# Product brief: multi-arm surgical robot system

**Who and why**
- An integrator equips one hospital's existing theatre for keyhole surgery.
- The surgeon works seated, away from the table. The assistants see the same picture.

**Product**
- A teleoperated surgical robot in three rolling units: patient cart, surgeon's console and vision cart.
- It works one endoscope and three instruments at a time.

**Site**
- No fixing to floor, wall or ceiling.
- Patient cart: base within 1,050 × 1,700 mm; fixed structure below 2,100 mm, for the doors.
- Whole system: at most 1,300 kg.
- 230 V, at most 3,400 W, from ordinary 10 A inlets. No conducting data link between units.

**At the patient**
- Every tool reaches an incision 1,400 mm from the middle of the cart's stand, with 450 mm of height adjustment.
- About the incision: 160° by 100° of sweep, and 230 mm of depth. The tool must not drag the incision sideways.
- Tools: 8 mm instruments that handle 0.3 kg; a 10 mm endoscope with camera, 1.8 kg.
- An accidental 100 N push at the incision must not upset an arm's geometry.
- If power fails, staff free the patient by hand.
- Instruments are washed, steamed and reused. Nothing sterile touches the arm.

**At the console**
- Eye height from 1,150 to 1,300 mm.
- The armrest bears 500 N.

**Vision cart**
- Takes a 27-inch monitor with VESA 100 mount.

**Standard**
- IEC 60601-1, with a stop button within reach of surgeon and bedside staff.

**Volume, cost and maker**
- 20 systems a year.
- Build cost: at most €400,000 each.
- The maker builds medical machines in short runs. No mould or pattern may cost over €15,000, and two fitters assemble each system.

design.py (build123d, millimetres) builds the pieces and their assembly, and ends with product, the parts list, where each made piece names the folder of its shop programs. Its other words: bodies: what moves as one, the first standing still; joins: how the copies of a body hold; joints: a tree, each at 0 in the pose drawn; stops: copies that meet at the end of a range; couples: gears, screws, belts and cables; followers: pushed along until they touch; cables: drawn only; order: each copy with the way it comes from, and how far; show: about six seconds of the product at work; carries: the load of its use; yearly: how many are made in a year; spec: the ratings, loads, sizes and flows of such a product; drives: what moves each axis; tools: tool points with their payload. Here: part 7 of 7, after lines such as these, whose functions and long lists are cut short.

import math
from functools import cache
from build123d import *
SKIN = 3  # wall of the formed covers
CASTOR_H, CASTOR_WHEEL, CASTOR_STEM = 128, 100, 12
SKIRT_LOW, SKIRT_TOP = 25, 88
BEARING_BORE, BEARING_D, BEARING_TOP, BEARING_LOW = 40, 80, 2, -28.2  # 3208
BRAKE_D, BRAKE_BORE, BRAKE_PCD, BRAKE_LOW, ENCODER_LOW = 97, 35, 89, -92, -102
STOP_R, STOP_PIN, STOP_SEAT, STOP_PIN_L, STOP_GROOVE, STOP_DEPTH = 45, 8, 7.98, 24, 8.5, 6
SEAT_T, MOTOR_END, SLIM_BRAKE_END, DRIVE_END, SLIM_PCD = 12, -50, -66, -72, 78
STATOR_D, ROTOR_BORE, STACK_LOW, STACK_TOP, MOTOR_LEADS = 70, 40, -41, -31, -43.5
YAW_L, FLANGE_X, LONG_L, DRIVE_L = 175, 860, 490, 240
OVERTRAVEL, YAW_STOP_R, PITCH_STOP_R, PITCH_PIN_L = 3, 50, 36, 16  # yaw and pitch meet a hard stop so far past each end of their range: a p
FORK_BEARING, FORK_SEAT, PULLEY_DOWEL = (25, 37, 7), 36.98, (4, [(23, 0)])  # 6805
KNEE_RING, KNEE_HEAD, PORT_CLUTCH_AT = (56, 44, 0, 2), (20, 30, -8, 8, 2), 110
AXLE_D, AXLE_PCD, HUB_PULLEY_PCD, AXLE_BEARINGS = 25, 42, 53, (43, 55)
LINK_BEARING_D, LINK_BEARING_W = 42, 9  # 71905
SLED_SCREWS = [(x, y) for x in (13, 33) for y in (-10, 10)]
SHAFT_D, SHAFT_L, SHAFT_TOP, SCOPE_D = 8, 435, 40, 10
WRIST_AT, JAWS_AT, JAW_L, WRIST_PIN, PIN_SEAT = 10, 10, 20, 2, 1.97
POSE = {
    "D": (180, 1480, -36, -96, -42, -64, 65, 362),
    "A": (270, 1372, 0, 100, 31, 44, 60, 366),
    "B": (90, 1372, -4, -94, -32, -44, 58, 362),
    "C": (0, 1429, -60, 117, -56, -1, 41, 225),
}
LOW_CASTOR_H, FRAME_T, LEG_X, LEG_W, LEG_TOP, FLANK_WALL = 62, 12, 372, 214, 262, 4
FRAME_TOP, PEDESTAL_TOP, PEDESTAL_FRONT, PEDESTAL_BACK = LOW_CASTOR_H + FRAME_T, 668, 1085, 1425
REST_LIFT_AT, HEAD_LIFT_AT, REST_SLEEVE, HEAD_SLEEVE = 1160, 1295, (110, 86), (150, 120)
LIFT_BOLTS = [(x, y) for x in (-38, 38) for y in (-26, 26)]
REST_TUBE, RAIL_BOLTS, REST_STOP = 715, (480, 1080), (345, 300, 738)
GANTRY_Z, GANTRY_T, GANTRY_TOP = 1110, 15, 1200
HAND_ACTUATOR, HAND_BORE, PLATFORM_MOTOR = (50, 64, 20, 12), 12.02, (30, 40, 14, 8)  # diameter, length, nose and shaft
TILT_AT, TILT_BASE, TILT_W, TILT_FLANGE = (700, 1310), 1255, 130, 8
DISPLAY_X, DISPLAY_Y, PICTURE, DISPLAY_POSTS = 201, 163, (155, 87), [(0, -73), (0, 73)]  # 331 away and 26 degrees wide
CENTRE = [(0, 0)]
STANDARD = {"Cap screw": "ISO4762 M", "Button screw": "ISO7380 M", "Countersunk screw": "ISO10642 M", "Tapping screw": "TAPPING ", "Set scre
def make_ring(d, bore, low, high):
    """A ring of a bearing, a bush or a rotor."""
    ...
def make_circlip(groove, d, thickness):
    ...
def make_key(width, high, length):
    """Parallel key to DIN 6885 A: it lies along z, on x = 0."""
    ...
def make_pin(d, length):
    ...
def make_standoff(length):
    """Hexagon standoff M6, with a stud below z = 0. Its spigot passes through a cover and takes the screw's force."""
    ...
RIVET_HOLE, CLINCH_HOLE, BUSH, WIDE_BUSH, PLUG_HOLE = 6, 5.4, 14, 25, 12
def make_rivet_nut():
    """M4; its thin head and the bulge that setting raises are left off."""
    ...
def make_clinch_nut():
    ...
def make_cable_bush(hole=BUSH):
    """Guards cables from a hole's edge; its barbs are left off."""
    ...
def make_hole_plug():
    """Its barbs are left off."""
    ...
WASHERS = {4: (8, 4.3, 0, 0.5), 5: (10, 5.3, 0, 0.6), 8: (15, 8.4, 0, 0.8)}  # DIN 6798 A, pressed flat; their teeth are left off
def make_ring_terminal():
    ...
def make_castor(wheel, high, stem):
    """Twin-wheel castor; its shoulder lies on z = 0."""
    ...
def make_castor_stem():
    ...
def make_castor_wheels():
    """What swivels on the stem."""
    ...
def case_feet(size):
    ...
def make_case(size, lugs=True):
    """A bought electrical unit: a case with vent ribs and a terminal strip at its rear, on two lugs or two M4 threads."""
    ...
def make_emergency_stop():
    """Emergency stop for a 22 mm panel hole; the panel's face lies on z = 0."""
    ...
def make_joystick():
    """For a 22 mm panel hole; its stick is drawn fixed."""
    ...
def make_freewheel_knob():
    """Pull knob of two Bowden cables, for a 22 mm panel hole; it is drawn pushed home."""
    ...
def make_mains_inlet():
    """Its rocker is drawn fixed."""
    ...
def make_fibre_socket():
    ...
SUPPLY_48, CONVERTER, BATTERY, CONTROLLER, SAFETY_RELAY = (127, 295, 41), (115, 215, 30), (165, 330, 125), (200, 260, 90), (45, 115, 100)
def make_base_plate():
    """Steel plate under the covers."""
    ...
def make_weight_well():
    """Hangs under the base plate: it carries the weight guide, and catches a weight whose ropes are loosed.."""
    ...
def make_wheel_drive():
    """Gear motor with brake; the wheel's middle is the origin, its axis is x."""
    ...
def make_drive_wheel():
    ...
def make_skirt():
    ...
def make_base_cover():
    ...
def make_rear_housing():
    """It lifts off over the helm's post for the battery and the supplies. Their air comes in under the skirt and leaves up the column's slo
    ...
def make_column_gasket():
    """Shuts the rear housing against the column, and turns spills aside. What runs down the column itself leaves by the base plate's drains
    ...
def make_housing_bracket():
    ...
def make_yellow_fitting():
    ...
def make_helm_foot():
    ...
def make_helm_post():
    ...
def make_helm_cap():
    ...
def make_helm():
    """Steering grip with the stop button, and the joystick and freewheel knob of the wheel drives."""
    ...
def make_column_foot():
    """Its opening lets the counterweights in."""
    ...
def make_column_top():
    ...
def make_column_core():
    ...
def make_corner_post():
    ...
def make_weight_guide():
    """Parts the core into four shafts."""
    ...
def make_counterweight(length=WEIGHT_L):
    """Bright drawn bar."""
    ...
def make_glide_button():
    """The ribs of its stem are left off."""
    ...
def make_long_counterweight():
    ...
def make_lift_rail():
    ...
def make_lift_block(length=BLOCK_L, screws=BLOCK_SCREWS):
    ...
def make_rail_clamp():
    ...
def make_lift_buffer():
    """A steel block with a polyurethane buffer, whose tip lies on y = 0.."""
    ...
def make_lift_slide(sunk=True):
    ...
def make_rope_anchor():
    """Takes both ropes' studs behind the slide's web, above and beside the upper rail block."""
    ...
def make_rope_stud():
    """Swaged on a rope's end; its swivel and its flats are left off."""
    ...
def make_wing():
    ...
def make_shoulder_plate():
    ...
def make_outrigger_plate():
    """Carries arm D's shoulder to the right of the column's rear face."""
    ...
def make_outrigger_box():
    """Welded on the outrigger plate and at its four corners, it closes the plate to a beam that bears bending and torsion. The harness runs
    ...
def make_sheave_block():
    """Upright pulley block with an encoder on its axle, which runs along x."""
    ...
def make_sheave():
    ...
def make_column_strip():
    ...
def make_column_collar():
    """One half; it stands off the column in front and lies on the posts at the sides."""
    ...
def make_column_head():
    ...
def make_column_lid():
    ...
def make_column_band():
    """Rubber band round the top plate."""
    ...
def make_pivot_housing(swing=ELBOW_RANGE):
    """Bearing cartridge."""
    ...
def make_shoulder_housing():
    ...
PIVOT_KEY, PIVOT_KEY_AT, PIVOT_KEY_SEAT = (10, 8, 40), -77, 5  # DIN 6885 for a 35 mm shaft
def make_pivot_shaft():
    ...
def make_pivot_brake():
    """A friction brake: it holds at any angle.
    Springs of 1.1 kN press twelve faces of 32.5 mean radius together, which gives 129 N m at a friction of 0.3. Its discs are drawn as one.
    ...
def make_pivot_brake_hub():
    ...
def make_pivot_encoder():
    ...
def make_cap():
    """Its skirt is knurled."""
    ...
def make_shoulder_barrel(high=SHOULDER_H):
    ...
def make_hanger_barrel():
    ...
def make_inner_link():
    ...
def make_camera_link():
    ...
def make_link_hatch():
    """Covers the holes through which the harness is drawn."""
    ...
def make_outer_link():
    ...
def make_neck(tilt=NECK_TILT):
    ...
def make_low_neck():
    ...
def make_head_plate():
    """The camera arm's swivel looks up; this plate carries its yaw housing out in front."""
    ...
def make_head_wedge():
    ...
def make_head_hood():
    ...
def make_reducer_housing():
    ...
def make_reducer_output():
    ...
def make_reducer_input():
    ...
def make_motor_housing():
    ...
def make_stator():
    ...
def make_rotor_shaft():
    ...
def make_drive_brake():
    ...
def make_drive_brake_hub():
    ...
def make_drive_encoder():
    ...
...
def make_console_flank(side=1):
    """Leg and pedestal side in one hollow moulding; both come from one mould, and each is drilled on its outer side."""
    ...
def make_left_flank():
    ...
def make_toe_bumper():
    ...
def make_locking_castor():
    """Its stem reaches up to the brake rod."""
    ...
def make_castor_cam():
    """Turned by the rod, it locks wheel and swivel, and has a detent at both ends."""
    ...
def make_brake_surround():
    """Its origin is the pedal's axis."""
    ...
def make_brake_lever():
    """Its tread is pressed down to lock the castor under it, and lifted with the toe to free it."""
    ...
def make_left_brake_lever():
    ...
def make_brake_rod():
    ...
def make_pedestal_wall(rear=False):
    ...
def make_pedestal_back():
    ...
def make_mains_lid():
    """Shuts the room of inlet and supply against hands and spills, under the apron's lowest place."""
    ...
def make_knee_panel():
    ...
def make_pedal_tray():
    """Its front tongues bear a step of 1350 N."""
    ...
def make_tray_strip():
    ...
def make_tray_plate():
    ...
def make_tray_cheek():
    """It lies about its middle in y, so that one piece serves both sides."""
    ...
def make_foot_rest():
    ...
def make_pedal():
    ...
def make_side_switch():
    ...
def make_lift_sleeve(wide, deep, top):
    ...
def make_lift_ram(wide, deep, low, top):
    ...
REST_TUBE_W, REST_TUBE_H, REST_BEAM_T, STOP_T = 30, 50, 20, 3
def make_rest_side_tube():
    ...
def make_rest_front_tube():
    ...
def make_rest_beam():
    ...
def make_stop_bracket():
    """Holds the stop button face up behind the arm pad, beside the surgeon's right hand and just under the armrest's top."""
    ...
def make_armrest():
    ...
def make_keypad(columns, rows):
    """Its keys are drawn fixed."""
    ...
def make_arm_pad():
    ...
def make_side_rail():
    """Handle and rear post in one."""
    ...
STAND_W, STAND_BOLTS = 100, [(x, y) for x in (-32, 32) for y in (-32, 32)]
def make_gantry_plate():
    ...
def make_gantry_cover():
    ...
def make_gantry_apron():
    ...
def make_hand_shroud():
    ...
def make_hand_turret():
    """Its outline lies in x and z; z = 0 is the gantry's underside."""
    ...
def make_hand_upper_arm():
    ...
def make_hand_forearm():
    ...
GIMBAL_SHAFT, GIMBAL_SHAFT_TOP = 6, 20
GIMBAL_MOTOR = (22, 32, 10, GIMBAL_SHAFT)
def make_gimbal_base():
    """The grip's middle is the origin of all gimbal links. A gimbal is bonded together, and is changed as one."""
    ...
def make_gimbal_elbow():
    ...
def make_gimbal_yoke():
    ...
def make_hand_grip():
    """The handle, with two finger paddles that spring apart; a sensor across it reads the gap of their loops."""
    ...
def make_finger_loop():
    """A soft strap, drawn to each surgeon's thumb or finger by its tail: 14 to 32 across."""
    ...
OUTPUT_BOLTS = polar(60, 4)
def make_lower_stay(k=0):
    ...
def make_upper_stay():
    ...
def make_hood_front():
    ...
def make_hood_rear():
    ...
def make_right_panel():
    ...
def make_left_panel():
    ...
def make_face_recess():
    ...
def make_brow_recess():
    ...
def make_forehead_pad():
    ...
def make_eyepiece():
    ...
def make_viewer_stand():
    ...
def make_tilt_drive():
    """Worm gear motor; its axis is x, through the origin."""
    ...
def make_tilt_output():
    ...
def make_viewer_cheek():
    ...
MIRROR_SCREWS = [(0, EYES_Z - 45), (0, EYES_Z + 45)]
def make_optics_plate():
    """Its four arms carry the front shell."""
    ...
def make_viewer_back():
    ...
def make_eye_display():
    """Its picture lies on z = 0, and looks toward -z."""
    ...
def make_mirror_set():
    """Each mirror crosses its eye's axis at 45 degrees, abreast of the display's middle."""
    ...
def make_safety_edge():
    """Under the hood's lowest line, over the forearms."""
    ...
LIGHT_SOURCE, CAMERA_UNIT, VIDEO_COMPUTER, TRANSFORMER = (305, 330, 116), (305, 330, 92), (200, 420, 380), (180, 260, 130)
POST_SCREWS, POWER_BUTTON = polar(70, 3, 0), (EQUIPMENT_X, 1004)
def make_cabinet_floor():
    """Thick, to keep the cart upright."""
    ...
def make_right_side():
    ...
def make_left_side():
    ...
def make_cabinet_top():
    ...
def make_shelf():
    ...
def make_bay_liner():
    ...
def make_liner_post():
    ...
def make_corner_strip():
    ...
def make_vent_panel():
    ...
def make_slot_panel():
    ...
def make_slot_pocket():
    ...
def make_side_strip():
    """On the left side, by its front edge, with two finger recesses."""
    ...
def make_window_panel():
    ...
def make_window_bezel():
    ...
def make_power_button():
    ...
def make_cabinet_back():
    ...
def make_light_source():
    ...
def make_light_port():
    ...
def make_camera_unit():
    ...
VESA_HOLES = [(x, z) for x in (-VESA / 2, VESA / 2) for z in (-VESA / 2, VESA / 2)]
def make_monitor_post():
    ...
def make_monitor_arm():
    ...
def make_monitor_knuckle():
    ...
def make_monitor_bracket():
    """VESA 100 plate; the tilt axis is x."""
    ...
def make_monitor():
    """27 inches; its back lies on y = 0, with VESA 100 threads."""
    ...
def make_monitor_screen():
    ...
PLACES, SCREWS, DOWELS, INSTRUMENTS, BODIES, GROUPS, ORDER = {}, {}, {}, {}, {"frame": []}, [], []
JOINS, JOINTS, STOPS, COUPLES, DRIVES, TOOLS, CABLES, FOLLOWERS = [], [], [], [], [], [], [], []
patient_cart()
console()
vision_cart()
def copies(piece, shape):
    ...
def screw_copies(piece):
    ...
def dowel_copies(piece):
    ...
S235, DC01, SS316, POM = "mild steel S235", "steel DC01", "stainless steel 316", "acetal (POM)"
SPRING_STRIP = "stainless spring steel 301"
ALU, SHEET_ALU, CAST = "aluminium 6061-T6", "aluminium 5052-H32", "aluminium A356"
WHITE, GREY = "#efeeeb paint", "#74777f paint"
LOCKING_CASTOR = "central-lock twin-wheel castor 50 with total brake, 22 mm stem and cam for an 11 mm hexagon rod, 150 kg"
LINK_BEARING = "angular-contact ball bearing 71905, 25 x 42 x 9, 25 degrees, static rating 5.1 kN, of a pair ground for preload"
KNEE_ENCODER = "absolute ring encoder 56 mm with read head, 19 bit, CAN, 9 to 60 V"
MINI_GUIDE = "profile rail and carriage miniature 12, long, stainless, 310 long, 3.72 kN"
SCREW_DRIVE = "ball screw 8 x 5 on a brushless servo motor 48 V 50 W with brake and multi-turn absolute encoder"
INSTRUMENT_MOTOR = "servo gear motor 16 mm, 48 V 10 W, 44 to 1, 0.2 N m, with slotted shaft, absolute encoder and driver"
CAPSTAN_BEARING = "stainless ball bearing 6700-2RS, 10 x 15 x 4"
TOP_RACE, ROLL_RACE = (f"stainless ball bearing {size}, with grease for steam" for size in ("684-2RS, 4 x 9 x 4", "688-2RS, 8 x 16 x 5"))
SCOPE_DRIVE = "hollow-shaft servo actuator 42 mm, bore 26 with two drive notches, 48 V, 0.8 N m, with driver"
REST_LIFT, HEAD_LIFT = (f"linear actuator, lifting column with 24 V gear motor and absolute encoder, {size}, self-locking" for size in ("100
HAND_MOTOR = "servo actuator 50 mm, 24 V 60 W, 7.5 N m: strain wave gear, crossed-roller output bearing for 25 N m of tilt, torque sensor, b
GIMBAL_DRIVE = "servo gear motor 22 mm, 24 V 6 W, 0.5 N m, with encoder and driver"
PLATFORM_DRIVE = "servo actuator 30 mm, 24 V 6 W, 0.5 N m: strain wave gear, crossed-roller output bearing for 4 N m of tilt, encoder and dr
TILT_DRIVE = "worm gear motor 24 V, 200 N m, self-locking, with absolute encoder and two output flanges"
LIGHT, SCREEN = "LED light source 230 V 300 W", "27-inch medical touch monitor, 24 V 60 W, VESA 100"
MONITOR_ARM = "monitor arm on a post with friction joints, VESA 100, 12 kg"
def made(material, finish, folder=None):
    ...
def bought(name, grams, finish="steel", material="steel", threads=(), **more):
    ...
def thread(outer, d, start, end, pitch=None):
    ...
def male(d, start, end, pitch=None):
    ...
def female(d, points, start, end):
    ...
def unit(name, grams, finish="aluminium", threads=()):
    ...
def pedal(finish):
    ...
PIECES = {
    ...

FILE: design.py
    "Yoke": made(ALU, WHITE),
    "Guard tube": made(ALU, "aluminium"),
    "Prong": made(ALU, WHITE),
    "Prong cover": made(SHEET_ALU, WHITE),
    "Drive link": made(ALU, WHITE),
    "Bearing bell": made(ALU, WHITE),
    "Fork bearing outer ring": {"bought": "BEARING 6805"},
    "Fork bearing inner ring": {"bought": "BEARING 6805"},
    "Motor cover": made(ALU, WHITE),
    "Left strap cover": made("PA12", WHITE),
    "Right strap cover": made("PA12", WHITE),
    "Fixed pulley": made(ALU, "aluminium"),
    "Pitch stop pin": bought("hardened dowel pin 8 m6 x 16, steel, ISO 8734", 6.3, "ground steel", "hardened steel, 60 HRC"),
    "Hub pulley": made(ALU, "aluminium"),
    "Keyed pulley": made(ALU, "aluminium"),
    "Link axle": made("stainless steel 303", "stainless steel"),
    "Bearing spacer": made("stainless steel 303", "stainless steel"),
    "Link bearing outer ring": bought(LINK_BEARING, 28),
    "Link bearing inner ring": bought(LINK_BEARING, 14),
    "Axle key": bought("parallel key DIN 6885 A 6 x 6 x 12", 3),
    "Axle nut": bought("thin slotted locknut M22 x 1, 32 x 4", 12, "blackened steel", threads=[thread(False, AXLE_THREAD, (0, 0, 0), (0, 0, 4), 1)]),
    "Short strap": bought("stainless drive belt 10 x 0.6 of six plies, 677 round, with turnbuckle, 6 kN", 40, "stainless steel", "stainless spring steel 301", flexible=True),
    "Long strap": bought("stainless drive belt 10 x 0.6 of six plies, 1177 round, with turnbuckle, 6 kN", 64, "stainless steel", "stainless spring steel 301", flexible=True),
    "Strap lug": bought("weld-on end lug 18 x 8 for a stainless drive belt, 6 kN", 4.5, "stainless steel"),
    "Long link": made(ALU, WHITE),
    "Long link cover": made(ALU, WHITE),
    "Knee encoder": bought(KNEE_ENCODER, 4, "black plastic", "PBT-GF30"),
    "Knee encoder ring": bought(KNEE_ENCODER, 12),
    "Port clutch": bought("flat sealed push button 44 x 21, self-adhesive, 24 V", 5, "#e4e3e4 plastic", "PC"),
    "Spar": made(ALU, WHITE),
    "Duct cover": made(SHEET_ALU, WHITE),
    "Spar cap": made("PA12", "#e4e3e4 paint"),
    "Clutch button": bought("sealed lit push button 44 x 21, 24 V", 18, "#cfc8e6 plastic", "PC"),
    "Insertion rail": bought(MINI_GUIDE, 201),
    "Insertion block": bought(MINI_GUIDE, 54, threads=female(3, SLED_SCREWS, 13, 9.5)),
    "Sled": made(ALU, "aluminium"),
    "Insertion motor": bought(SCREW_DRIVE, 240, "black paint", threads=male(20, 0, -10, 1)),
    "Ball screw": bought(SCREW_DRIVE, 150),
    "Ball nut": bought(SCREW_DRIVE, 35, threads=male(12, 0, -8, 1)),
    "Screw bush": bought("wrapped bush 5 x 7 x 8", 1.2, "bronze", "bronze"),
    "Instrument motor": bought(INSTRUMENT_MOTOR, 38, "black paint", threads=male(10, 0, 5, 1)),
    "Instrument motor shaft": bought(INSTRUMENT_MOTOR, 0.9),
    "Drive disc": made("stainless steel 303", "stainless steel"),
    "Spring washer": {"bought": "NYLON M3"},
    "Disc spring": {**made("stainless steel 304", "stainless steel"), "flexible": True},
    "Disc pin": bought("coiled spring pin ISO 8750 1 x 5, stainless", 0.03),
    "Sterile adapter": made("PA12", "#77736f plastic"),
    "Adapter disc": made(POM, "#eeedea plastic"),
    "Release plate": made("PA12", "#77736f plastic"),
    "Adapter lid": made("PA12", "#77736f plastic"),
    "Cannula mount": made(ALU, WHITE),
    "Cannula clamp": made(ALU, WHITE),
    "Clamp catch": {**made(SPRING_STRIP, "stainless steel"), "flexible": True},
    "Cannula liner": made("silicone", "#2c4fae plastic"),
    "Cannula bowl": made(SS316, "stainless steel"),
    "Scope bowl": made(SS316, "stainless steel"),
    "Cannula seal": bought("disposable cannula seal for an 8 mm shaft", 2, "#9aa6c8 plastic", "silicone"),
    "Scope seal": bought("disposable cannula seal for a 10 mm shaft", 2, "#9aa6c8 plastic", "silicone"),
    "Cannula tube": made(SS316, "stainless steel"),
    "Scope tube": made(SS316, "stainless steel"),
    "Instrument chassis": made(ALU, "aluminium"),
    "Instrument cover": made("PPSU", "#f4f3f1 plastic"),
    "Left latch": {**made(SPRING_STRIP, "stainless steel"), "flexible": True},
    "Right latch": {**made(SPRING_STRIP, "stainless steel"), "flexible": True},
    "Release button": made("PPSU", "#eeedea plastic"),
    "Flush port": bought("female luer flush port with barb, for a 6 mm hole", 0.4, "white plastic", "PPSU"),
    "Capstan": made("stainless steel 303", "stainless steel"),
    "Capstan drum": made("stainless steel 303", "stainless steel"),
    "Capstan bearing outer ring": bought(CAPSTAN_BEARING, 1.2),
    "Capstan bearing inner ring": bought(CAPSTAN_BEARING, 0.7),
    "Top bearing outer ring": bought(TOP_RACE, 0.6, "stainless steel", "stainless steel 420"),
    "Top bearing inner ring": bought(TOP_RACE, 0.3, "stainless steel", "stainless steel 420"),
    "Idler": made("stainless steel 303", "stainless steel"),
    "Small idler": made("stainless steel 303", "stainless steel"),
    "Idler spacer": bought("stainless spacer sleeve 2.1 x 4 x 10.9", 0.8),
    "Short idler spacer": bought("stainless spacer sleeve 2.1 x 4 x 2.8", 0.2),
    "Instrument shaft": bought("pultruded insulating tube 8 x 0.8, 435 long", 14, "#18181a plastic", "glass-fibre epoxy"),
    "Thrust collar": made("stainless steel 303", "stainless steel"),
    "Cable seal": made("silicone", "white rubber"),
    "Roll pulley": made(ALU, "aluminium"),
    "Stop ring": made("stainless steel 303", "stainless steel"),
    "Roll bearing outer ring": bought(ROLL_RACE, 2.4, "stainless steel", "stainless steel 420"),
    "Roll bearing inner ring": bought(ROLL_RACE, 1.4, "stainless steel", "stainless steel 420"),
    "Wrist clevis": made(SS316, "stainless steel"),
    "Jaw clevis": made("stainless steel 420", "stainless steel"),
    "Jaw": made("stainless steel 420", "stainless steel"),
    "Wrist pin": bought("stainless dowel pin 2 x 7.6", 0.18),
    "Jaw pin": bought("stainless dowel pin 2 x 6.4", 0.15),
    "Scope cradle": made("PA12", "#141418 paint"),
    "Scope drive": bought(SCOPE_DRIVE, 170, "black paint"),
    "Scope drive hub": bought(SCOPE_DRIVE, 60, "black paint"),
    "Scope sleeve": made("PA12", "#77736f plastic"),
    "Endoscope": bought("stereo endoscope 10 mm with 3D HD camera head", 750, "#b4bfd8 plastic", "aluminium"),
    "Console frame": made(S235, "black paint"),
    "Leg beam": made(S235, "black paint"),
    "Cross beam": made(S235, "black paint"),
    "Low castor": bought("twin-wheel machine castor 50, M10 stem, 100 kg", 150, "black plastic", "PA6", male(10, 0, 10)),
    "Locking castor": bought(LOCKING_CASTOR, 420, "black paint"),
    "Castor cam": bought(LOCKING_CASTOR, 9),
    "Console flank": made("HDPE", "#f0efed plastic"),
    "Left flank": made("HDPE", "#f0efed plastic"),
    "Toe bumper": made("HDPE", "#17171a plastic"),
    "Brake lever": made(S235, "#9a9ba0 paint"),
    "Left brake lever": made(S235, "#9a9ba0 paint"),
    "Brake surround": made("PA12", WHITE),
    "Brake rod": made(S235, "#9a9ba0 paint"),
    "Rod pin": bought("slotted spring pin ISO 8752 3 x 16, heavy duty", 0.7, "blackened steel", "spring steel"),
    "Pedestal wall": made(SHEET_ALU, "#d9d7d4 paint"),
    "Pedestal back": made(SHEET_ALU, WHITE),
    "Mains lid": made(SHEET_ALU, "aluminium"),
    "Knee panel": made("ABS", WHITE),
    "Pedal tray": made(SHEET_ALU, "#939499 paint"),
    "Tray cheek": made(SHEET_ALU, "#939499 paint"),
    "Tray strip": made("rubber", "black rubber"),
    "Tray plate": made("stainless steel 304", "stainless steel"),
    "Foot rest": made("PA12", "#a3a4a8 paint"),
    "Black pedal": pedal("#1c1b1d plastic"),
    "Blue pedal": pedal("#168fd8 plastic"),
    "Yellow pedal": pedal("#f0ad18 plastic"),
    "Side switch": bought("sealed kick switch 24 V, 220 x 84", 280, "#1c1b1d plastic", "PA6"),
    "Armrest lift sleeve": bought(REST_LIFT, 3000, WHITE, "aluminium", female(8, LIFT_BOLTS, FRAME_TOP, FRAME_TOP + 18)),
    "Armrest lift ram": bought(REST_LIFT, 4500, WHITE, "aluminium", female(8, LIFT_BOLTS, REST_TUBE - REST_BEAM_T, REST_TUBE - REST_BEAM_T - 20)),
    "Head lift sleeve": bought(HEAD_LIFT, 5500, WHITE, "aluminium", female(8, LIFT_BOLTS, FRAME_TOP, FRAME_TOP + 18)),
    "Head lift ram": bought(HEAD_LIFT, 10500, WHITE, "aluminium", female(8, LIFT_BOLTS, GANTRY_Z, GANTRY_Z - 20)),
    "Console computer": unit("real-time computer 24 V with safety relay, CAN and fibre link", 5500),
    "Console supply": unit("medical power supply 24 V 750 W", 1500),
    "Fuse block": bought("fuse block 32 V 60 A for twelve blade fuses, with cover and return bar", 180, "black plastic", "PBT-GF30"),
    "Mains inlet": bought("IEC appliance inlet with switch and fuse, C14, 10 A, snap-in, 2 mm", 28, "black plastic", "PA6"),
    "Rest beam": made(S235, WHITE),
    "Rest side tube": made(S235, WHITE),
    "Rest front tube": made(S235, WHITE),
    "Stop bracket": made(S235, WHITE),
    "Armrest": made("ABS", WHITE),
    "Arm pad": made("foam", "#242326 plastic"),
    "Setting keypad": bought("sealed keypad 24 V, 52 x 110, six keys", 24, "#dedede plastic", "PC"),
    "Start keypad": bought("sealed keypad 24 V, 52 x 110, two keys", 20, "#dedede plastic", "PC"),
    "Side rail": made(SHEET_ALU, "#dcdcdc paint"),
    "Gantry plate": made(SHEET_ALU, WHITE),
    "Gantry apron": made(SHEET_ALU, WHITE),
    "Gantry standoff": bought("hexagon standoff M6 x 72, male and female, with spigot 8 x 3", 49, threads=male(6, 0, -10) + female(6, CENTRE, 75, 61)),
    "Gantry cover": made("ABS", WHITE),
    "Hand shroud": made("PA12", "#e9e7e3 paint"),
    "Hand motor": bought(HAND_MOTOR, 580, "#d8d6d0 paint", threads=male(20, 0, 10, 1)),
    "Hand motor shaft": bought(HAND_MOTOR, 38),
    "Hand turret": made(ALU, "aluminium"),
    "Hand upper arm": made(ALU, "aluminium"),
    "Hand forearm": made(ALU, "aluminium"),
    "Platform motor": bought(PLATFORM_DRIVE, 110, "#d8d6d0 paint", threads=male(14, 0, 7, 1)),
    "Platform motor shaft": bought(PLATFORM_DRIVE, 10),
    "Gimbal motor": bought(GIMBAL_DRIVE, 45, "#d8d6d0 paint"),
    "Gimbal motor shaft": bought(GIMBAL_DRIVE, 6),
    "Gimbal base": made("PA12", "#dddbd5 plastic"),
    "Gimbal elbow": made("PA12", "#dddbd5 plastic"),
    "Gimbal yoke": made("PA12", "#dddbd5 plastic"),
    "Hand grip": made("PA12", "#b8b6b2 plastic"),
    "Grip sensor": bought("two-sided optical distance sensor 6 x 12, 24 V", 1, "black plastic", "PC"),
    "Finger loop": bought("adjustable hook-and-loop strap 16 x 120", 1.5, "#141416 plastic", "nylon fabric"),
    "Viewer stand": made(ALU, WHITE),
    "Tilt drive": bought(TILT_DRIVE, 4200, "grey paint", "aluminium", female(8, STAND_BOLTS, TILT_BASE - TILT_AT[1], TILT_BASE - TILT_AT[1] + 20)),
    "Tilt output": bought(TILT_DRIVE, 950, threads=[thread(False, 5, (s * TILT_W / 2, *p), (s * (TILT_W / 2 - TILT_FLANGE), *p)) for s in (-1, 1) for p in OUTPUT_BOLTS]),
    "Viewer cheek": made(SHEET_ALU, "black paint"),
    "Optics plate": made(SHEET_ALU, "black paint"),
    "Viewer back": made(SHEET_ALU, "black paint"),
    "Eye display": bought("7-inch HD display 24 V 8 W", 300, "black plastic", "ABS"),
    "Display standoff": bought("aluminium hexagon standoff M6 x 140, male and female, with spigot 8 x 3", 33, "aluminium", "aluminium", male(6, 0, -10) + female(6, CENTRE, 143, 129)),
    "Mirror set": bought("pair of front-surface mirrors on a 90 degree block", 680, "chrome", "aluminium", [thread(False, 4, (x, 0, z), (x, 14, z)) for x, z in MIRROR_SCREWS]),
    "Face recess": made("PA12", "#77777a paint"),
    "Brow recess": made("PA12", "#a2a2a4 paint"),
    "Forehead pad": made("foam", "#2b2a2e plastic"),
    "Eyepiece": bought("eyepiece 54 mm with eye cup and infrared head sensor", 190, "#0e0e10 plastic", "glass"),
    "Lower stay": made("PA12", "#dddbd5 plastic"),
    "Upper stay": made("PA12", "#dddbd5 plastic"),
    "Hood front": made("ABS", "#f6f6f6 paint"),
    "Hood rear": made("ABS", "#f6f6f6 paint"),
    "Safety edge": bought("two-channel safety edge 24 V, 16 x 12 x 320", 45, "#e9e9e7 plastic", "TPE"),
    "Right panel": made("ABS", "#9fa2b2 paint"),
    "Left panel": made("ABS", "#9fa2b2 paint"),
    "Cabinet floor": made(S235, WHITE),
    "Left side": made(DC01, WHITE),
    "Right side": made(DC01, WHITE),
    "Cabinet top": made(DC01, WHITE),
    "Shelf": made(DC01, WHITE),
    "Bay liner": made(DC01, WHITE),
    "Liner post": made(S235, WHITE),
    "Corner strip": made(DC01, "#6e6d76 paint"),
    "Vent panel": made(DC01, "#e3e2e5 paint"),
    "Slot panel": made(DC01, WHITE),
    "Slot pocket": made("PA12", "#0c0c0c plastic"),
    "Side strip": made("PA12", WHITE),
    "Window panel": made(DC01, WHITE),
    "Window bezel": made("PA12", WHITE),
    "Power button": bought("lit push button 22 mm with bezel, 24 V", 25, "#dedede plastic", "PC", male(22, 0, -14, 1)),
    "Cabinet back": made(DC01, WHITE),
    "Light source": unit(LIGHT, 7900, "#3c3f5a paint", female(4, case_feet(LIGHT_SOURCE), 0, 12)),
    "Light port": bought(LIGHT, 20, "white plastic", "PC"),
    "Camera unit": unit("3D camera control unit 230 V 80 W", 5500, "#9a9bab paint", female(4, case_feet(CAMERA_UNIT), 0, 12)),
    "Video computer": unit("image processing computer 230 V 500 W with fibre link", 16000, "#55565a paint"),
    "Isolating transformer": unit("medical isolating transformer 230 V 1500 VA", 17000, "#55565a paint"),
    "Monitor post": bought(MONITOR_ARM, 600, WHITE, "aluminium", female(6, POST_SCREWS, 0, 10)),
    "Monitor arm": bought(MONITOR_ARM, 900, WHITE, "aluminium"),
    "Monitor knuckle": bought(MONITOR_ARM, 220, WHITE, "aluminium"),
    "Monitor bracket": bought(MONITOR_ARM, 250, WHITE, "aluminium"),
    "Monitor": bought(SCREEN, 6000, WHITE, "ABS", [thread(False, 4, (x, 0, z), (x, -12, z)) for x, z in VESA_HOLES]),
    "Monitor screen": bought(SCREEN, 1200, "#151216 plastic", "glass"),
    **{name: {"bought": f"{STANDARD[kind]}{d}x{length}"} for name, (kind, d, length) in SCREWS.items()},
    **{name: {"bought": f"ISO2338 {d}x{length}"} for name, (d, length) in DOWELS.items()},
}
for title in ("Button screw M3x12", "Cap screw M2x5", "Set screw M3x4", "Dowel 1.5x5", "Dowel 2x24"):  # the instrument is washed and steamed
    PIECES[title].update(finish="stainless steel", material=SS316)
for title, piece in PIECES.items():
    if "folder" in piece:
        piece["folder"] = piece["folder"] or title.lower().replace(" ", "_")

if __name__ == "__main__":
    assembly = Compound(children=[
        *copies("Base plate", make_base_plate()),  # Base plate
        *copies("Weight well", make_weight_well()),  # Weight well
        *copies("Castor", make_castor(CASTOR_WHEEL, CASTOR_H, CASTOR_STEM)),  # Castor
        *copies("Heavy castor", make_castor_wheels()),  # Heavy castor
        *copies("Heavy castor stem", make_castor_stem()),  # Heavy castor stem
        *copies("Wheel drive", make_wheel_drive()),  # Wheel drive
        *copies("Drive wheel", make_drive_wheel()),  # Drive wheel
        *copies("Skirt standoff", make_standoff(CASTOR_H - SKIRT_TOP)),  # Skirt standoff
        *copies("Skirt", make_skirt()),  # Skirt
        *copies("Base cover", make_base_cover()),  # Base cover
        *copies("Rear housing", make_rear_housing()),  # Rear housing
        *copies("Column gasket", make_column_gasket()),  # Column gasket
        *copies("Yellow fitting", make_yellow_fitting()),  # Yellow fitting
        *copies("Drive supply", make_case(SUPPLY_48)),  # Drive supply
        *copies("Logic supply", make_case(CONVERTER)),  # Logic supply
        *copies("Battery", make_case(BATTERY)),  # Battery
        *copies("Controller", make_case(CONTROLLER)),  # Controller
        *copies("Safety relay", make_case(SAFETY_RELAY)),  # Safety relay
        *copies("Helm foot", make_helm_foot()),  # Helm foot
        *copies("Helm post", make_helm_post()),  # Helm post
        *copies("Helm cap", make_helm_cap()),  # Helm cap
        *copies("Housing bracket", make_housing_bracket()),  # Housing bracket
        *copies("Helm", make_helm()),  # Helm
        *copies("Joystick", make_joystick()),  # Joystick
        *copies("Freewheel knob", make_freewheel_knob()),  # Freewheel knob
        *copies("Emergency stop", make_emergency_stop()),  # Emergency stop
        *copies("Button nut", make_ring(29, 22, 0, 5)),  # Button nut
        *copies("Fibre socket", make_fibre_socket()),  # Fibre socket
        *copies("Ring terminal", make_ring_terminal()),  # Ring terminal
        *copies("Lock washer M4", make_ring(*WASHERS[4])),  # Lock washer M4
        *copies("Lock washer M5", make_ring(*WASHERS[5])),  # Lock washer M5
        *copies("Lock washer M8", make_ring(*WASHERS[8])),  # Lock washer M8
        *copies("Cable bush", make_cable_bush()),  # Cable bush
        *copies("Wide cable bush", make_cable_bush(WIDE_BUSH)),  # Wide cable bush
        *copies("Hole plug", make_hole_plug()),  # Hole plug
        *copies("Rivet nut", make_rivet_nut()),  # Rivet nut
        *copies("Clinch nut", make_clinch_nut()),  # Clinch nut
        *copies("Column foot", make_column_foot()),  # Column foot
        *copies("Column core", make_column_core()),  # Column core
        *copies("Column top", make_column_top()),  # Column top
        *copies("Corner post", make_corner_post()),  # Corner post
        *copies("Weight guide", make_weight_guide()),  # Weight guide
        *copies("Counterweight", make_counterweight()),  # Counterweight
        *copies("Long counterweight", make_long_counterweight()),  # Long counterweight
        *copies("Glide button", make_glide_button()),  # Glide button
        *copies("Lift rail", make_lift_rail()),  # Lift rail
        *copies("Lift block", make_lift_block()),  # Lift block
        *copies("Rail clamp", make_rail_clamp()),  # Rail clamp
        *copies("Lift buffer", make_lift_buffer()),  # Lift buffer

        *copies("Lift slide", make_lift_slide()),  # Lift slide
        *copies("Rope anchor", make_rope_anchor()),  # Rope anchor
        *copies("Rope stud", make_rope_stud()),  # Rope stud
        *copies("Shoulder plate", make_shoulder_plate()),  # Shoulder plate
        *copies("Outrigger plate", make_outrigger_plate()),  # Outrigger plate
        *copies("Outrigger box", make_outrigger_box()),  # Outrigger box
        *copies("Wing", make_wing()),  # Wing
        *copies("Sheave block", make_sheave_block()),  # Sheave block
        *copies("Sheave", make_sheave()),  # Sheave
        *copies("Column strip", make_column_strip()),  # Column strip
        *copies("Column collar", make_column_collar()),  # Column collar
        *copies("Column band", make_column_band()),  # Column band
        *copies("Column head", make_column_head()),  # Column head
        *copies("Column lid", make_column_lid()),  # Column lid
        *copies("Shoulder barrel", make_shoulder_barrel()),  # Shoulder barrel
        *copies("Hanger barrel", make_hanger_barrel()),  # Hanger barrel
        *copies("Inner link", make_inner_link()),  # Inner link
        *copies("Camera link", make_camera_link()),  # Camera link
        *copies("Link hatch", make_link_hatch()),  # Link hatch
        *copies("Outer link", make_outer_link()),  # Outer link
        *copies("Neck", make_neck()),  # Neck
        *copies("Low neck", make_low_neck()),  # Low neck
        *copies("Head plate", make_head_plate()),  # Head plate
        *copies("Head wedge", make_head_wedge()),  # Head wedge
        *copies("Head hood", make_head_hood()),  # Head hood
        *copies("White cap", make_cap()),  # White cap
        *copies("Grey cap", make_cap()),  # Grey cap
        *copies("Pivot housing", make_pivot_housing()),  # Pivot housing
        *copies("Shoulder housing", make_shoulder_housing()),  # Shoulder housing
        *copies("Pivot shaft", make_pivot_shaft()),  # Pivot shaft
        *copies("Pivot bearing outer ring", make_ring(BEARING_D, 61, BEARING_LOW, BEARING_TOP)),  # Pivot bearing outer ring
        *copies("Pivot bearing inner ring", make_ring(60.8, BEARING_BORE, BEARING_LOW, BEARING_TOP)),  # Pivot bearing inner ring
        *copies("Pivot circlip", make_circlip(37.5, 47, 1.75)),  # Pivot circlip
        *copies("Pivot key", make_key(*PIVOT_KEY)),  # Pivot key
        *copies("Stop pin", make_pin(STOP_PIN, STOP_PIN_L)),  # Stop pin
        *copies("Pivot brake", make_pivot_brake()),  # Pivot brake
        *copies("Pivot brake hub", make_pivot_brake_hub()),  # Pivot brake hub
        *copies("Pivot encoder", make_pivot_encoder()),  # Pivot encoder
        *copies("Pivot encoder ring", make_ring(50, BRAKE_BORE + 0.02, ENCODER_LOW + 1, BRAKE_LOW - 1)),  # Pivot encoder ring
        *copies("Yaw mount", make_yaw_mount()),  # Yaw mount
        *copies("Yaw cover", make_yaw_cover()),  # Yaw cover
        *copies("Yaw lid", make_yaw_lid()),  # Yaw lid
        *copies("Motor housing", make_motor_housing()),  # Motor housing
        *copies("Stator", make_stator()),  # Stator
        *copies("Rotor", make_ring(50.8, ROTOR_BORE, STACK_LOW, STACK_TOP)),  # Rotor
        *copies("Rotor shaft", make_rotor_shaft()),  # Rotor shaft
        *copies("Reducer housing", make_reducer_housing()),  # Reducer housing
        *copies("Reducer output", make_reducer_output()),  # Reducer output
        *copies("Reducer input", make_reducer_input()),  # Reducer input
        *copies("Drive brake", make_drive_brake()),  # Drive brake
        *copies("Drive brake hub", make_drive_brake_hub()),  # Drive brake hub
        *copies("Drive encoder", make_drive_encoder()),  # Drive encoder
        *copies("Drive encoder ring", make_ring(54, ROTOR_BORE, DRIVE_END + 1, SLIM_BRAKE_END - 1)),  # Drive encoder ring
        *copies("Servo board", make_servo_board()),  # Servo board
        *copies("Yoke", make_yoke()),  # Yoke
        *copies("Guard tube", make_guard_tube()),  # Guard tube
        *copies("Prong", make_prong()),  # Prong
        *copies("Prong cover", make_prong_cover()),  # Prong cover
        *copies("Drive link", make_drive_link()),  # Drive link
        *copies("Bearing bell", make_bearing_bell()),  # Bearing bell
        *copies("Fork bearing outer ring", make_ring(FORK_BEARING[1], 29.4, 0, FORK_BEARING[2])),  # Fork bearing outer ring
        *copies("Fork bearing inner ring", make_ring(29.2, FORK_BEARING[0], 0, FORK_BEARING[2])),  # Fork bearing inner ring
        *copies("Motor cover", make_motor_cover()),  # Motor cover
        *copies("Left strap cover", make_left_strap_cover()),  # Left strap cover
        *copies("Right strap cover", make_right_strap_cover()),  # Right strap cover
        *copies("Fixed pulley", make_fixed_pulley()),  # Fixed pulley
        *copies("Pitch stop pin", make_pin(STOP_PIN, PITCH_PIN_L)),  # Pitch stop pin
        *copies("Hub pulley", make_hub_pulley()),  # Hub pulley
        *copies("Keyed pulley", make_keyed_pulley()),  # Keyed pulley
        *copies("Link axle", make_link_axle()),  # Link axle
        *copies("Bearing spacer", make_bearing_spacer()),  # Bearing spacer
        *copies("Link bearing outer ring", make_ring(LINK_BEARING_D, 31, 0, LINK_BEARING_W)),  # Link bearing outer ring
        *copies("Link bearing inner ring", make_ring(30.8, AXLE_D, 0, LINK_BEARING_W)),  # Link bearing inner ring
        *copies("Axle key", make_key(*AXLE_KEY)),  # Axle key
        *copies("Axle nut", make_axle_nut()),  # Axle nut
        *copies("Short strap", make_strap(DRIVE_L)),  # Short strap
        *copies("Long strap", make_strap(LONG_L)),  # Long strap
        *copies("Strap lug", make_strap_lug()),  # Strap lug
        *copies("Long link", make_long_link()),  # Long link
        *copies("Long link cover", make_long_link_cover()),  # Long link cover
        *copies("Knee encoder", make_knee_encoder()),  # Knee encoder
        *copies("Knee encoder ring", make_ring(*KNEE_RING)),  # Knee encoder ring
        *copies("Port clutch", make_port_clutch()),  # Port clutch
        *copies("Spar", make_spar()),  # Spar
        *copies("Duct cover", make_duct_cover()),  # Duct cover
        *copies("Spar cap", make_spar_cap()),  # Spar cap
        *copies("Clutch button", make_clutch_button()),  # Clutch button
        *copies("Insertion rail", make_insertion_rail()),  # Insertion rail
        *copies("Insertion block", make_insertion_block()),  # Insertion block
        *copies("Sled", make_sled()),  # Sled
        *copies("Insertion motor", make_insertion_motor()),  # Insertion motor
        *copies("Ball screw", make_ball_screw()),  # Ball screw
        *copies("Ball nut", make_ball_nut()),  # Ball nut
        *copies("Screw bush", make_ring(7.03, 5, 0, 8)),  # Screw bush
        *copies("Instrument motor", make_gear_motor(16, 38, 10, 3)),  # Instrument motor
        *copies("Instrument motor shaft", make_slotted_shaft()),  # Instrument motor shaft
        *copies("Drive disc", make_drive_disc()),  # Drive disc
        *copies("Spring washer", make_ring(7, 3.2, 0, 0.5)),  # Spring washer
        *copies("Disc spring", make_disc_spring()),  # Disc spring
        *copies("Disc pin", make_pin(1, 5)),  # Disc pin
        *copies("Sterile adapter", make_sterile_adapter()),  # Sterile adapter
        *copies("Adapter disc", make_adapter_disc()),  # Adapter disc
        *copies("Release plate", make_release_plate()),  # Release plate
        *copies("Adapter lid", make_adapter_lid()),  # Adapter lid
        *copies("Cannula mount", make_cannula_mount()),  # Cannula mount
        *copies("Cannula clamp", make_cannula_clamp()),  # Cannula clamp
        *copies("Clamp catch", make_clamp_catch()),  # Clamp catch
        *copies("Cannula liner", make_cannula_liner()),  # Cannula liner
        *copies("Cannula bowl", make_cannula_bowl()),  # Cannula bowl
        *copies("Scope bowl", make_scope_bowl()),  # Scope bowl
        *copies("Cannula seal", make_cannula_seal()),  # Cannula seal
        *copies("Scope seal", make_cannula_seal(SCOPE_D)),  # Scope seal
        *copies("Cannula tube", make_cannula_tube()),  # Cannula tube
        *copies("Scope tube", make_scope_tube()),  # Scope tube
        *copies("Instrument chassis", make_instrument_chassis()),  # Instrument chassis
        *copies("Instrument cover", make_instrument_cover()),  # Instrument cover
        *copies("Left latch", make_left_latch()),  # Left latch
        *copies("Right latch", make_right_latch()),  # Right latch
        *copies("Release button", make_release_button()),  # Release button
        *copies("Flush port", make_flush_port()),  # Flush port
        *copies("Capstan", make_capstan()),  # Capstan
        *copies("Capstan drum", make_capstan_drum()),  # Capstan drum
        *copies("Capstan bearing outer ring", make_ring(15, 11.8, 0, 4)),  # Capstan bearing outer ring
        *copies("Capstan bearing inner ring", make_ring(11.6, 10, 0, 4)),  # Capstan bearing inner ring
        *copies("Top bearing outer ring", make_ring(9, 5.8, 0, 4)),  # Top bearing outer ring
        *copies("Top bearing inner ring", make_ring(5.6, 4, 0, 4)),  # Top bearing inner ring
        *copies("Idler", make_idler()),  # Idler
        *copies("Small idler", make_small_idler()),  # Small idler
        *copies("Idler spacer", make_ring(4, 2.1, -5.45, 5.45)),  # Idler spacer
        *copies("Short idler spacer", make_ring(4, 2.1, 0, SHORT_SPACER)),  # Short idler spacer
        *copies("Instrument shaft", make_instrument_shaft()),  # Instrument shaft
        *copies("Thrust collar", make_thrust_collar()),  # Thrust collar
        *copies("Cable seal", make_cable_seal()),  # Cable seal
        *copies("Roll pulley", make_roll_pulley()),  # Roll pulley
        *copies("Stop ring", make_stop_ring()),  # Stop ring
        *copies("Roll bearing outer ring", make_ring(16, 10.8, 0, 5)),  # Roll bearing outer ring
        *copies("Roll bearing inner ring", make_ring(10.6, SHAFT_D, 0, 5)),  # Roll bearing inner ring
        *copies("Wrist clevis", make_wrist_clevis()),  # Wrist clevis
        *copies("Jaw clevis", make_jaw_clevis()),  # Jaw clevis
        *copies("Jaw", make_jaw()),  # Jaw
        *copies("Wrist pin", make_pin(WRIST_PIN, 7.6)),  # Wrist pin
        *copies("Jaw pin", make_pin(WRIST_PIN, 6.4)),  # Jaw pin
        *copies("Scope cradle", make_scope_cradle()),  # Scope cradle
        *copies("Scope drive", make_scope_drive()),  # Scope drive
        *copies("Scope drive hub", make_scope_drive_hub()),  # Scope drive hub
        *copies("Scope sleeve", make_scope_sleeve()),  # Scope sleeve
        *copies("Endoscope", make_endoscope()),  # Endoscope
        *copies("Console frame", make_console_frame()),  # Console frame
        *copies("Leg beam", make_leg_beam()),  # Leg beam
        *copies("Cross beam", make_cross_beam()),  # Cross beam
        *copies("Low castor", make_castor(50, LOW_CASTOR_H, 10)),  # Low castor
        *copies("Locking castor", make_locking_castor()),  # Locking castor
        *copies("Castor cam", make_castor_cam()),  # Castor cam
        *copies("Console flank", make_console_flank()),  # Console flank
        *copies("Left flank", make_left_flank()),  # Left flank
        *copies("Toe bumper", make_toe_bumper()),  # Toe bumper
        *copies("Brake lever", make_brake_lever()),  # Brake lever
        *copies("Left brake lever", make_left_brake_lever()),  # Left brake lever
        *copies("Brake surround", make_brake_surround()),  # Brake surround
        *copies("Brake rod", make_brake_rod()),  # Brake rod
        *copies("Rod pin", make_pin(3, 16)),  # Rod pin
        *copies("Pedestal wall", make_pedestal_wall()),  # Pedestal wall
        *copies("Pedestal back", make_pedestal_back()),  # Pedestal back
        *copies("Mains lid", make_mains_lid()),  # Mains lid
        *copies("Knee panel", make_knee_panel()),  # Knee panel
        *copies("Pedal tray", make_pedal_tray()),  # Pedal tray
        *copies("Tray cheek", make_tray_cheek()),  # Tray cheek
        *copies("Tray strip", make_tray_strip()),  # Tray strip
        *copies("Tray plate", make_tray_plate()),  # Tray plate
        *copies("Foot rest", make_foot_rest()),  # Foot rest
        *copies("Black pedal", make_pedal()),  # Black pedal
        *copies("Blue pedal", make_pedal()),  # Blue pedal
        *copies("Yellow pedal", make_pedal()),  # Yellow pedal
        *copies("Side switch", make_side_switch()),  # Side switch
        *copies("Armrest lift sleeve", make_lift_sleeve(*REST_SLEEVE, 600)),  # Armrest lift sleeve
        *copies("Armrest lift ram", make_lift_ram(*REST_SLEEVE, 200, REST_TUBE - REST_BEAM_T)),  # Armrest lift ram
        *copies("Head lift sleeve", make_lift_sleeve(*HEAD_SLEEVE, 800)),  # Head lift sleeve
        *copies("Head lift ram", make_lift_ram(*HEAD_SLEEVE, 350, GANTRY_Z)),  # Head lift ram
        *copies("Console computer", make_case(CONSOLE_COMPUTER)),  # Console computer
        *copies("Console supply", make_case(CONSOLE_SUPPLY)),  # Console supply
        *copies("Fuse block", make_case(FUSE_BLOCK)),  # Fuse block
        *copies("Mains inlet", make_mains_inlet()),  # Mains inlet
        *copies("Rest beam", make_rest_beam()),  # Rest beam
        *copies("Rest side tube", make_rest_side_tube()),  # Rest side tube
        *copies("Rest front tube", make_rest_front_tube()),  # Rest front tube
        *copies("Stop bracket", make_stop_bracket()),  # Stop bracket
        *copies("Armrest", make_armrest()),  # Armrest
        *copies("Arm pad", make_arm_pad()),  # Arm pad
        *copies("Setting keypad", make_keypad((-12, 12), (-32, 0, 32))),  # Setting keypad
        *copies("Start keypad", make_keypad([0], (-16, 16))),  # Start keypad
        *copies("Side rail", make_side_rail()),  # Side rail
        *copies("Gantry plate", make_gantry_plate()),  # Gantry plate
        *copies("Gantry apron", make_gantry_apron()),  # Gantry apron
        *copies("Gantry standoff", make_standoff(GANTRY_TOP - SKIN - GANTRY_Z - GANTRY_T)),  # Gantry standoff
        *copies("Gantry cover", make_gantry_cover()),  # Gantry cover
        *copies("Hand shroud", make_hand_shroud()),  # Hand shroud
        *copies("Hand motor", make_gear_motor(*HAND_ACTUATOR)),  # Hand motor
        *copies("Hand motor shaft", make_motor_shaft(HAND_ACTUATOR[3], 36, 20)),  # Hand motor shaft
        *copies("Hand turret", make_hand_turret()),  # Hand turret
        *copies("Hand upper arm", make_hand_upper_arm()),  # Hand upper arm
        *copies("Hand forearm", make_hand_forearm()),  # Hand forearm
        *copies("Platform motor", make_gear_motor(*PLATFORM_MOTOR)),  # Platform motor
        *copies("Platform motor shaft", make_motor_shaft(PLATFORM_MOTOR[3], GIMBAL_SHAFT_TOP, 12)),  # Platform motor shaft
        *copies("Gimbal motor", make_gear_motor(*GIMBAL_MOTOR)),  # Gimbal motor
        *copies("Gimbal motor shaft", make_motor_shaft(GIMBAL_SHAFT, GIMBAL_SHAFT_TOP, 15)),  # Gimbal motor shaft
        *copies("Gimbal base", make_gimbal_base()),  # Gimbal base
        *copies("Gimbal elbow", make_gimbal_elbow()),  # Gimbal elbow
        *copies("Gimbal yoke", make_gimbal_yoke()),  # Gimbal yoke
        *copies("Hand grip", make_hand_grip()),  # Hand grip
        *copies("Grip sensor", make_pin(6, 12)),  # Grip sensor
        *copies("Finger loop", make_finger_loop()),  # Finger loop
        *copies("Viewer stand", make_viewer_stand()),  # Viewer stand
        *copies("Tilt drive", make_tilt_drive()),  # Tilt drive
        *copies("Tilt output", make_tilt_output()),  # Tilt output
        *copies("Viewer cheek", make_viewer_cheek()),  # Viewer cheek
        *copies("Optics plate", make_optics_plate()),  # Optics plate
        *copies("Viewer back", make_viewer_back()),  # Viewer back
        *copies("Eye display", make_eye_display()),  # Eye display
        *copies("Display standoff", make_standoff(DISPLAY_X + 4 - TILT_W / 2)),  # Display standoff
        *copies("Mirror set", make_mirror_set()),  # Mirror set
        *copies("Face recess", make_face_recess()),  # Face recess
        *copies("Brow recess", make_brow_recess()),  # Brow recess
        *copies("Forehead pad", make_forehead_pad()),  # Forehead pad
        *copies("Eyepiece", make_eyepiece()),  # Eyepiece
        *copies("Lower stay", make_lower_stay()),  # Lower stay
        *copies("Upper stay", make_upper_stay()),  # Upper stay
        *copies("Hood front", make_hood_front()),  # Hood front
        *copies("Hood rear", make_hood_rear()),  # Hood rear
        *copies("Safety edge", make_safety_edge()),  # Safety edge
        *copies("Right panel", make_right_panel()),  # Right panel
        *copies("Left panel", make_left_panel()),  # Left panel
        *copies("Cabinet floor", make_cabinet_floor()),  # Cabinet floor
        *copies("Left side", make_left_side()),  # Left side
        *copies("Right side", make_right_side()),  # Right side
        *copies("Cabinet top", make_cabinet_top()),  # Cabinet top
        *copies("Shelf", make_shelf()),  # Shelf
        *copies("Bay liner", make_bay_liner()),  # Bay liner
        *copies("Liner post", make_liner_post()),  # Liner post
        *copies("Corner strip", make_corner_strip()),  # Corner strip
        *copies("Vent panel", make_vent_panel()),  # Vent panel
        *copies("Slot panel", make_slot_panel()),  # Slot panel
        *copies("Slot pocket", make_slot_pocket()),  # Slot pocket
        *copies("Side strip", make_side_strip()),  # Side strip
        *copies("Window panel", make_window_panel()),  # Window panel
        *copies("Window bezel", make_window_bezel()),  # Window bezel
        *copies("Power button", make_power_button()),  # Power button
        *copies("Cabinet back", make_cabinet_back()),  # Cabinet back
        *copies("Light source", make_light_source()),  # Light source
        *copies("Light port", make_light_port()),  # Light port
        *copies("Camera unit", make_camera_unit()),  # Camera unit
        *copies("Video computer", make_case(VIDEO_COMPUTER)),  # Video computer
        *copies("Isolating transformer", make_case(TRANSFORMER)),  # Isolating transformer
        *copies("Monitor post", make_monitor_post()),  # Monitor post
        *copies("Monitor arm", make_monitor_arm()),  # Monitor arm
        *copies("Monitor knuckle", make_monitor_knuckle()),  # Monitor knuckle
        *copies("Monitor bracket", make_monitor_bracket()),  # Monitor bracket
        *copies("Monitor", make_monitor()),  # Monitor
        *copies("Monitor screen", make_monitor_screen()),  # Monitor screen
        *screw_copies("Button screw M3x12"),  # Button screw M3x12
        *screw_copies("Button screw M3x6"),  # Button screw M3x6
        *screw_copies("Button screw M3x8"),  # Button screw M3x8
        *screw_copies("Button screw M4x10"),  # Button screw M4x10
        *screw_copies("Button screw M4x12"),  # Button screw M4x12
        *screw_copies("Button screw M4x16"),  # Button screw M4x16
        *screw_copies("Button screw M4x5"),  # Button screw M4x5
        *screw_copies("Button screw M4x6"),  # Button screw M4x6
        *screw_copies("Button screw M4x8"),  # Button screw M4x8
        *screw_copies("Button screw M5x10"),  # Button screw M5x10
        *screw_copies("Button screw M5x12"),  # Button screw M5x12
        *screw_copies("Button screw M5x40"),  # Button screw M5x40
        *screw_copies("Button screw M6x10"),  # Button screw M6x10
        *screw_copies("Cap screw M12x35"),  # Cap screw M12x35
        *screw_copies("Cap screw M2x5"),  # Cap screw M2x5
        *screw_copies("Cap screw M3x10"),  # Cap screw M3x10
        *screw_copies("Cap screw M3x12"),  # Cap screw M3x12
        *screw_copies("Cap screw M3x16"),  # Cap screw M3x16
        *screw_copies("Cap screw M3x30"),  # Cap screw M3x30
        *screw_copies("Cap screw M3x6"),  # Cap screw M3x6
        *screw_copies("Cap screw M3x8"),  # Cap screw M3x8
        *screw_copies("Cap screw M4x12"),  # Cap screw M4x12
        *screw_copies("Cap screw M4x16"),  # Cap screw M4x16
        *screw_copies("Cap screw M4x20"),  # Cap screw M4x20
        *screw_copies("Cap screw M4x30"),  # Cap screw M4x30
        *screw_copies("Cap screw M4x35"),  # Cap screw M4x35
        *screw_copies("Cap screw M4x75"),  # Cap screw M4x75
        *screw_copies("Cap screw M4x8"),  # Cap screw M4x8
        *screw_copies("Cap screw M5x12"),  # Cap screw M5x12
        *screw_copies("Cap screw M5x16"),  # Cap screw M5x16
        *screw_copies("Cap screw M5x20"),  # Cap screw M5x20
        *screw_copies("Cap screw M5x8"),  # Cap screw M5x8
        *screw_copies("Cap screw M6x14"),  # Cap screw M6x14
        *screw_copies("Cap screw M6x16"),  # Cap screw M6x16
        *screw_copies("Cap screw M6x25"),  # Cap screw M6x25
        *screw_copies("Cap screw M6x30"),  # Cap screw M6x30
        *screw_copies("Cap screw M6x70"),  # Cap screw M6x70
        *screw_copies("Cap screw M8x160"),  # Cap screw M8x160
        *screw_copies("Cap screw M8x20"),  # Cap screw M8x20
        *screw_copies("Cap screw M8x25"),  # Cap screw M8x25
        *screw_copies("Cap screw M8x30"),  # Cap screw M8x30
        *screw_copies("Cap screw M8x35"),  # Cap screw M8x35
        *screw_copies("Countersunk screw M4x12"),  # Countersunk screw M4x12
        *screw_copies("Countersunk screw M6x12"),  # Countersunk screw M6x12
        *screw_copies("Set screw M3x4"),  # Set screw M3x4
        *screw_copies("Set screw M6x10"),  # Set screw M6x10
        *screw_copies("Tapping screw ST2.9x9.5"),  # Tapping screw ST2.9x9.5
        *screw_copies("Tapping screw ST4.2x16"),  # Tapping screw ST4.2x16
        *screw_copies("Tapping screw ST4.2x19"),  # Tapping screw ST4.2x19
        *screw_copies("Tapping screw ST4.2x25"),  # Tapping screw ST4.2x25
        *dowel_copies("Dowel 1.5x5"),  # Dowel 1.5x5
        *dowel_copies("Dowel 2x24"),  # Dowel 2x24
        *dowel_copies("Dowel 4x12"),  # Dowel 4x12
        *dowel_copies("Dowel 4x35"),  # Dowel 4x35
        *dowel_copies("Dowel 5x16"),  # Dowel 5x16
        *dowel_copies("Dowel 6x20"),  # Dowel 6x20
    ])

product = {
    "name": "Surgical robot system",
    "yearly": 20,
    "pieces": PIECES,
    "bodies": BODIES,
    "joins": JOINS,
    "joints": JOINTS,
    "stops": STOPS,
    "couples": COUPLES,
    "followers": FOLLOWERS,
    "drives": DRIVES,
    "tools": TOOLS,
    "carries": [{"on": ["Arm pad-1"], "newtons": 500}],
    # Each unit has an inlet with switch and fuse, and an earth wire from it to a screw of its own on the floor plate.
    #   The mains cords and the two fibre leads (console to vision cart, vision cart to patient cart) are unplugged
    #   A cable over 3 mm is a harness of several cores; plugs, ties and the slack at the joints are left off
    # Patient cart: inlet -> drive supply -> battery pack, which bridges a mains failure and has a 30 A fuse.
    #   48 V, 21 A: battery pack -> safety relay's contactor -> controller's fused outputs -> each arm's harness -> three servo boards (yaw, pitch, insertion), 3 A fuse each.
    #     Each board drives its motor's three phases and its brake, and reads its encoder. The knee's encoder hangs on the same supply and CAN.
    #     Instrument clutch, on the spar's cap -> insertion board: the three drives open their brakes, carry the arm's weight and yield to the hand; the remote centre stays.
    #     Port clutch, on the long link -> pitch board: the three drives hold, and the controller opens the set-up brakes.
    #     Supply and CAN come in at one plug and go on from a second. From the last board's, the four-core flat cable feeds the instrument motors or the endoscope's roll drive (0.4 A peak each, own drivers).
    #     Each wheel drive has a cable from the controller (6 A), which reads the helm's joystick.
    #   24 V, 14 A: battery pack -> logic supply -> safety relay and controller -> each arm's harness -> pivot and sheave encoders (CAN),
    #     rail brake and three pivot brakes (0.75 A each, opened by the port clutch).
    #   Earth: inlet -> base plate -> bonding wire -> helm's foot, which is welded to the post -> serrated washer -> grip.
    #   Stop button on the helm -> two channels -> safety relay: it opens the 48 V and the brakes' 24 V, so that all brakes close.
    #     Without power the patient is freed by hand: each instrument by its release button and key, each cannula by its clamp's catch;
    #     the set-up pivots' friction brakes are pushed through, and the helm's yellow knob sets the wheels free.
    # Console: inlet -> 24 V, 31 A -> fuse block -> a fused pair for each branch -> computer with safety relay -> one harness to each hand control (seven motors with own drivers, grip sensor),
    #   one to the viewer (tilt drive, two displays, head sensor, safety edge), a lead to each pedal, keypad and lift; the armrest's stop button opens the same loop over the fibre.
    #   Fuses: 7.5 A for each hand's three arm motors; 2 A for each gimbal's four motors and grip sensor, on a pair that only passes through the arm's harness;
    #     5 A each for the computer, the two lifts and the tilt drive; 2 A for the displays; 1 A for pedals, keypads and sensors.
    #   The right keypad starts and resets. Height, tilt and armrest run only while a key of the left one is held; the computer keeps 150 between hood and arm pad
    #   from their encoders, and the safety edge, on the safety relay, stops them and opens the gap.
    # Vision cart: inlet -> isolating transformer -> computer, camera unit and light source; the computer feeds the monitor's 24 V.
    "cables": CABLES,
    "order": GROUPS + ORDER,
    "show": [
        {"move": {"A insertion": 70, "B insertion": 60, "C insertion": 30, "D insertion": 60, "A jaw 1": 35, "A jaw 2": 35, "B jaw 1": 35, "B jaw 2": 35, "viewer tilt": 6, "monitor swing": -15}, "seconds": 1},
        {"move": {"A yaw": 25, "B yaw": 25, "A pitch": -15, "B pitch": -30, "D pitch": -25, "A wrist": 60, "B wrist": -60, "A roll": 260, "left hand shoulder": 12, "right hand shoulder": 12, "left hand roll": 80, "right hand yaw": 40}, "seconds": 1.5},
        {"move": {"A jaw 1": 0, "A jaw 2": 0, "B jaw 1": 0, "B jaw 2": 0, "A yaw": -5, "B yaw": 15, "C yaw": 10, "C pitch": 15, "C roll": 45, "D yaw": 20, "D wrist": 50, "A roll": -200, "left hand roll": -60, "right hand elbow": 8}, "seconds": 1.5},
        {"move": {**{f"{arm} {joint}": 0 for arm in POSE for joint in ("yaw", "pitch", "roll")}, **{f"{arm} wrist": 0 for arm in "ABD"}, "left hand shoulder": 0, "right hand shoulder": 0, "right hand elbow": 0}, "seconds": 1},
        {"move": {f"{arm} insertion": 0 for arm in POSE}, "seconds": 0.5},
        {"move": {"A shoulder": -15, "B shoulder": 15, "A elbow": -15, "B elbow": -20, "D elbow": 30, "A swivel": -30, "B swivel": 30, "D lift": -120, "C lift": 100, "working height": -120}, "seconds": 1.5},
    ],
    "spec": {"grams": 1110000, "volts": 230, "watts": 3400},
}
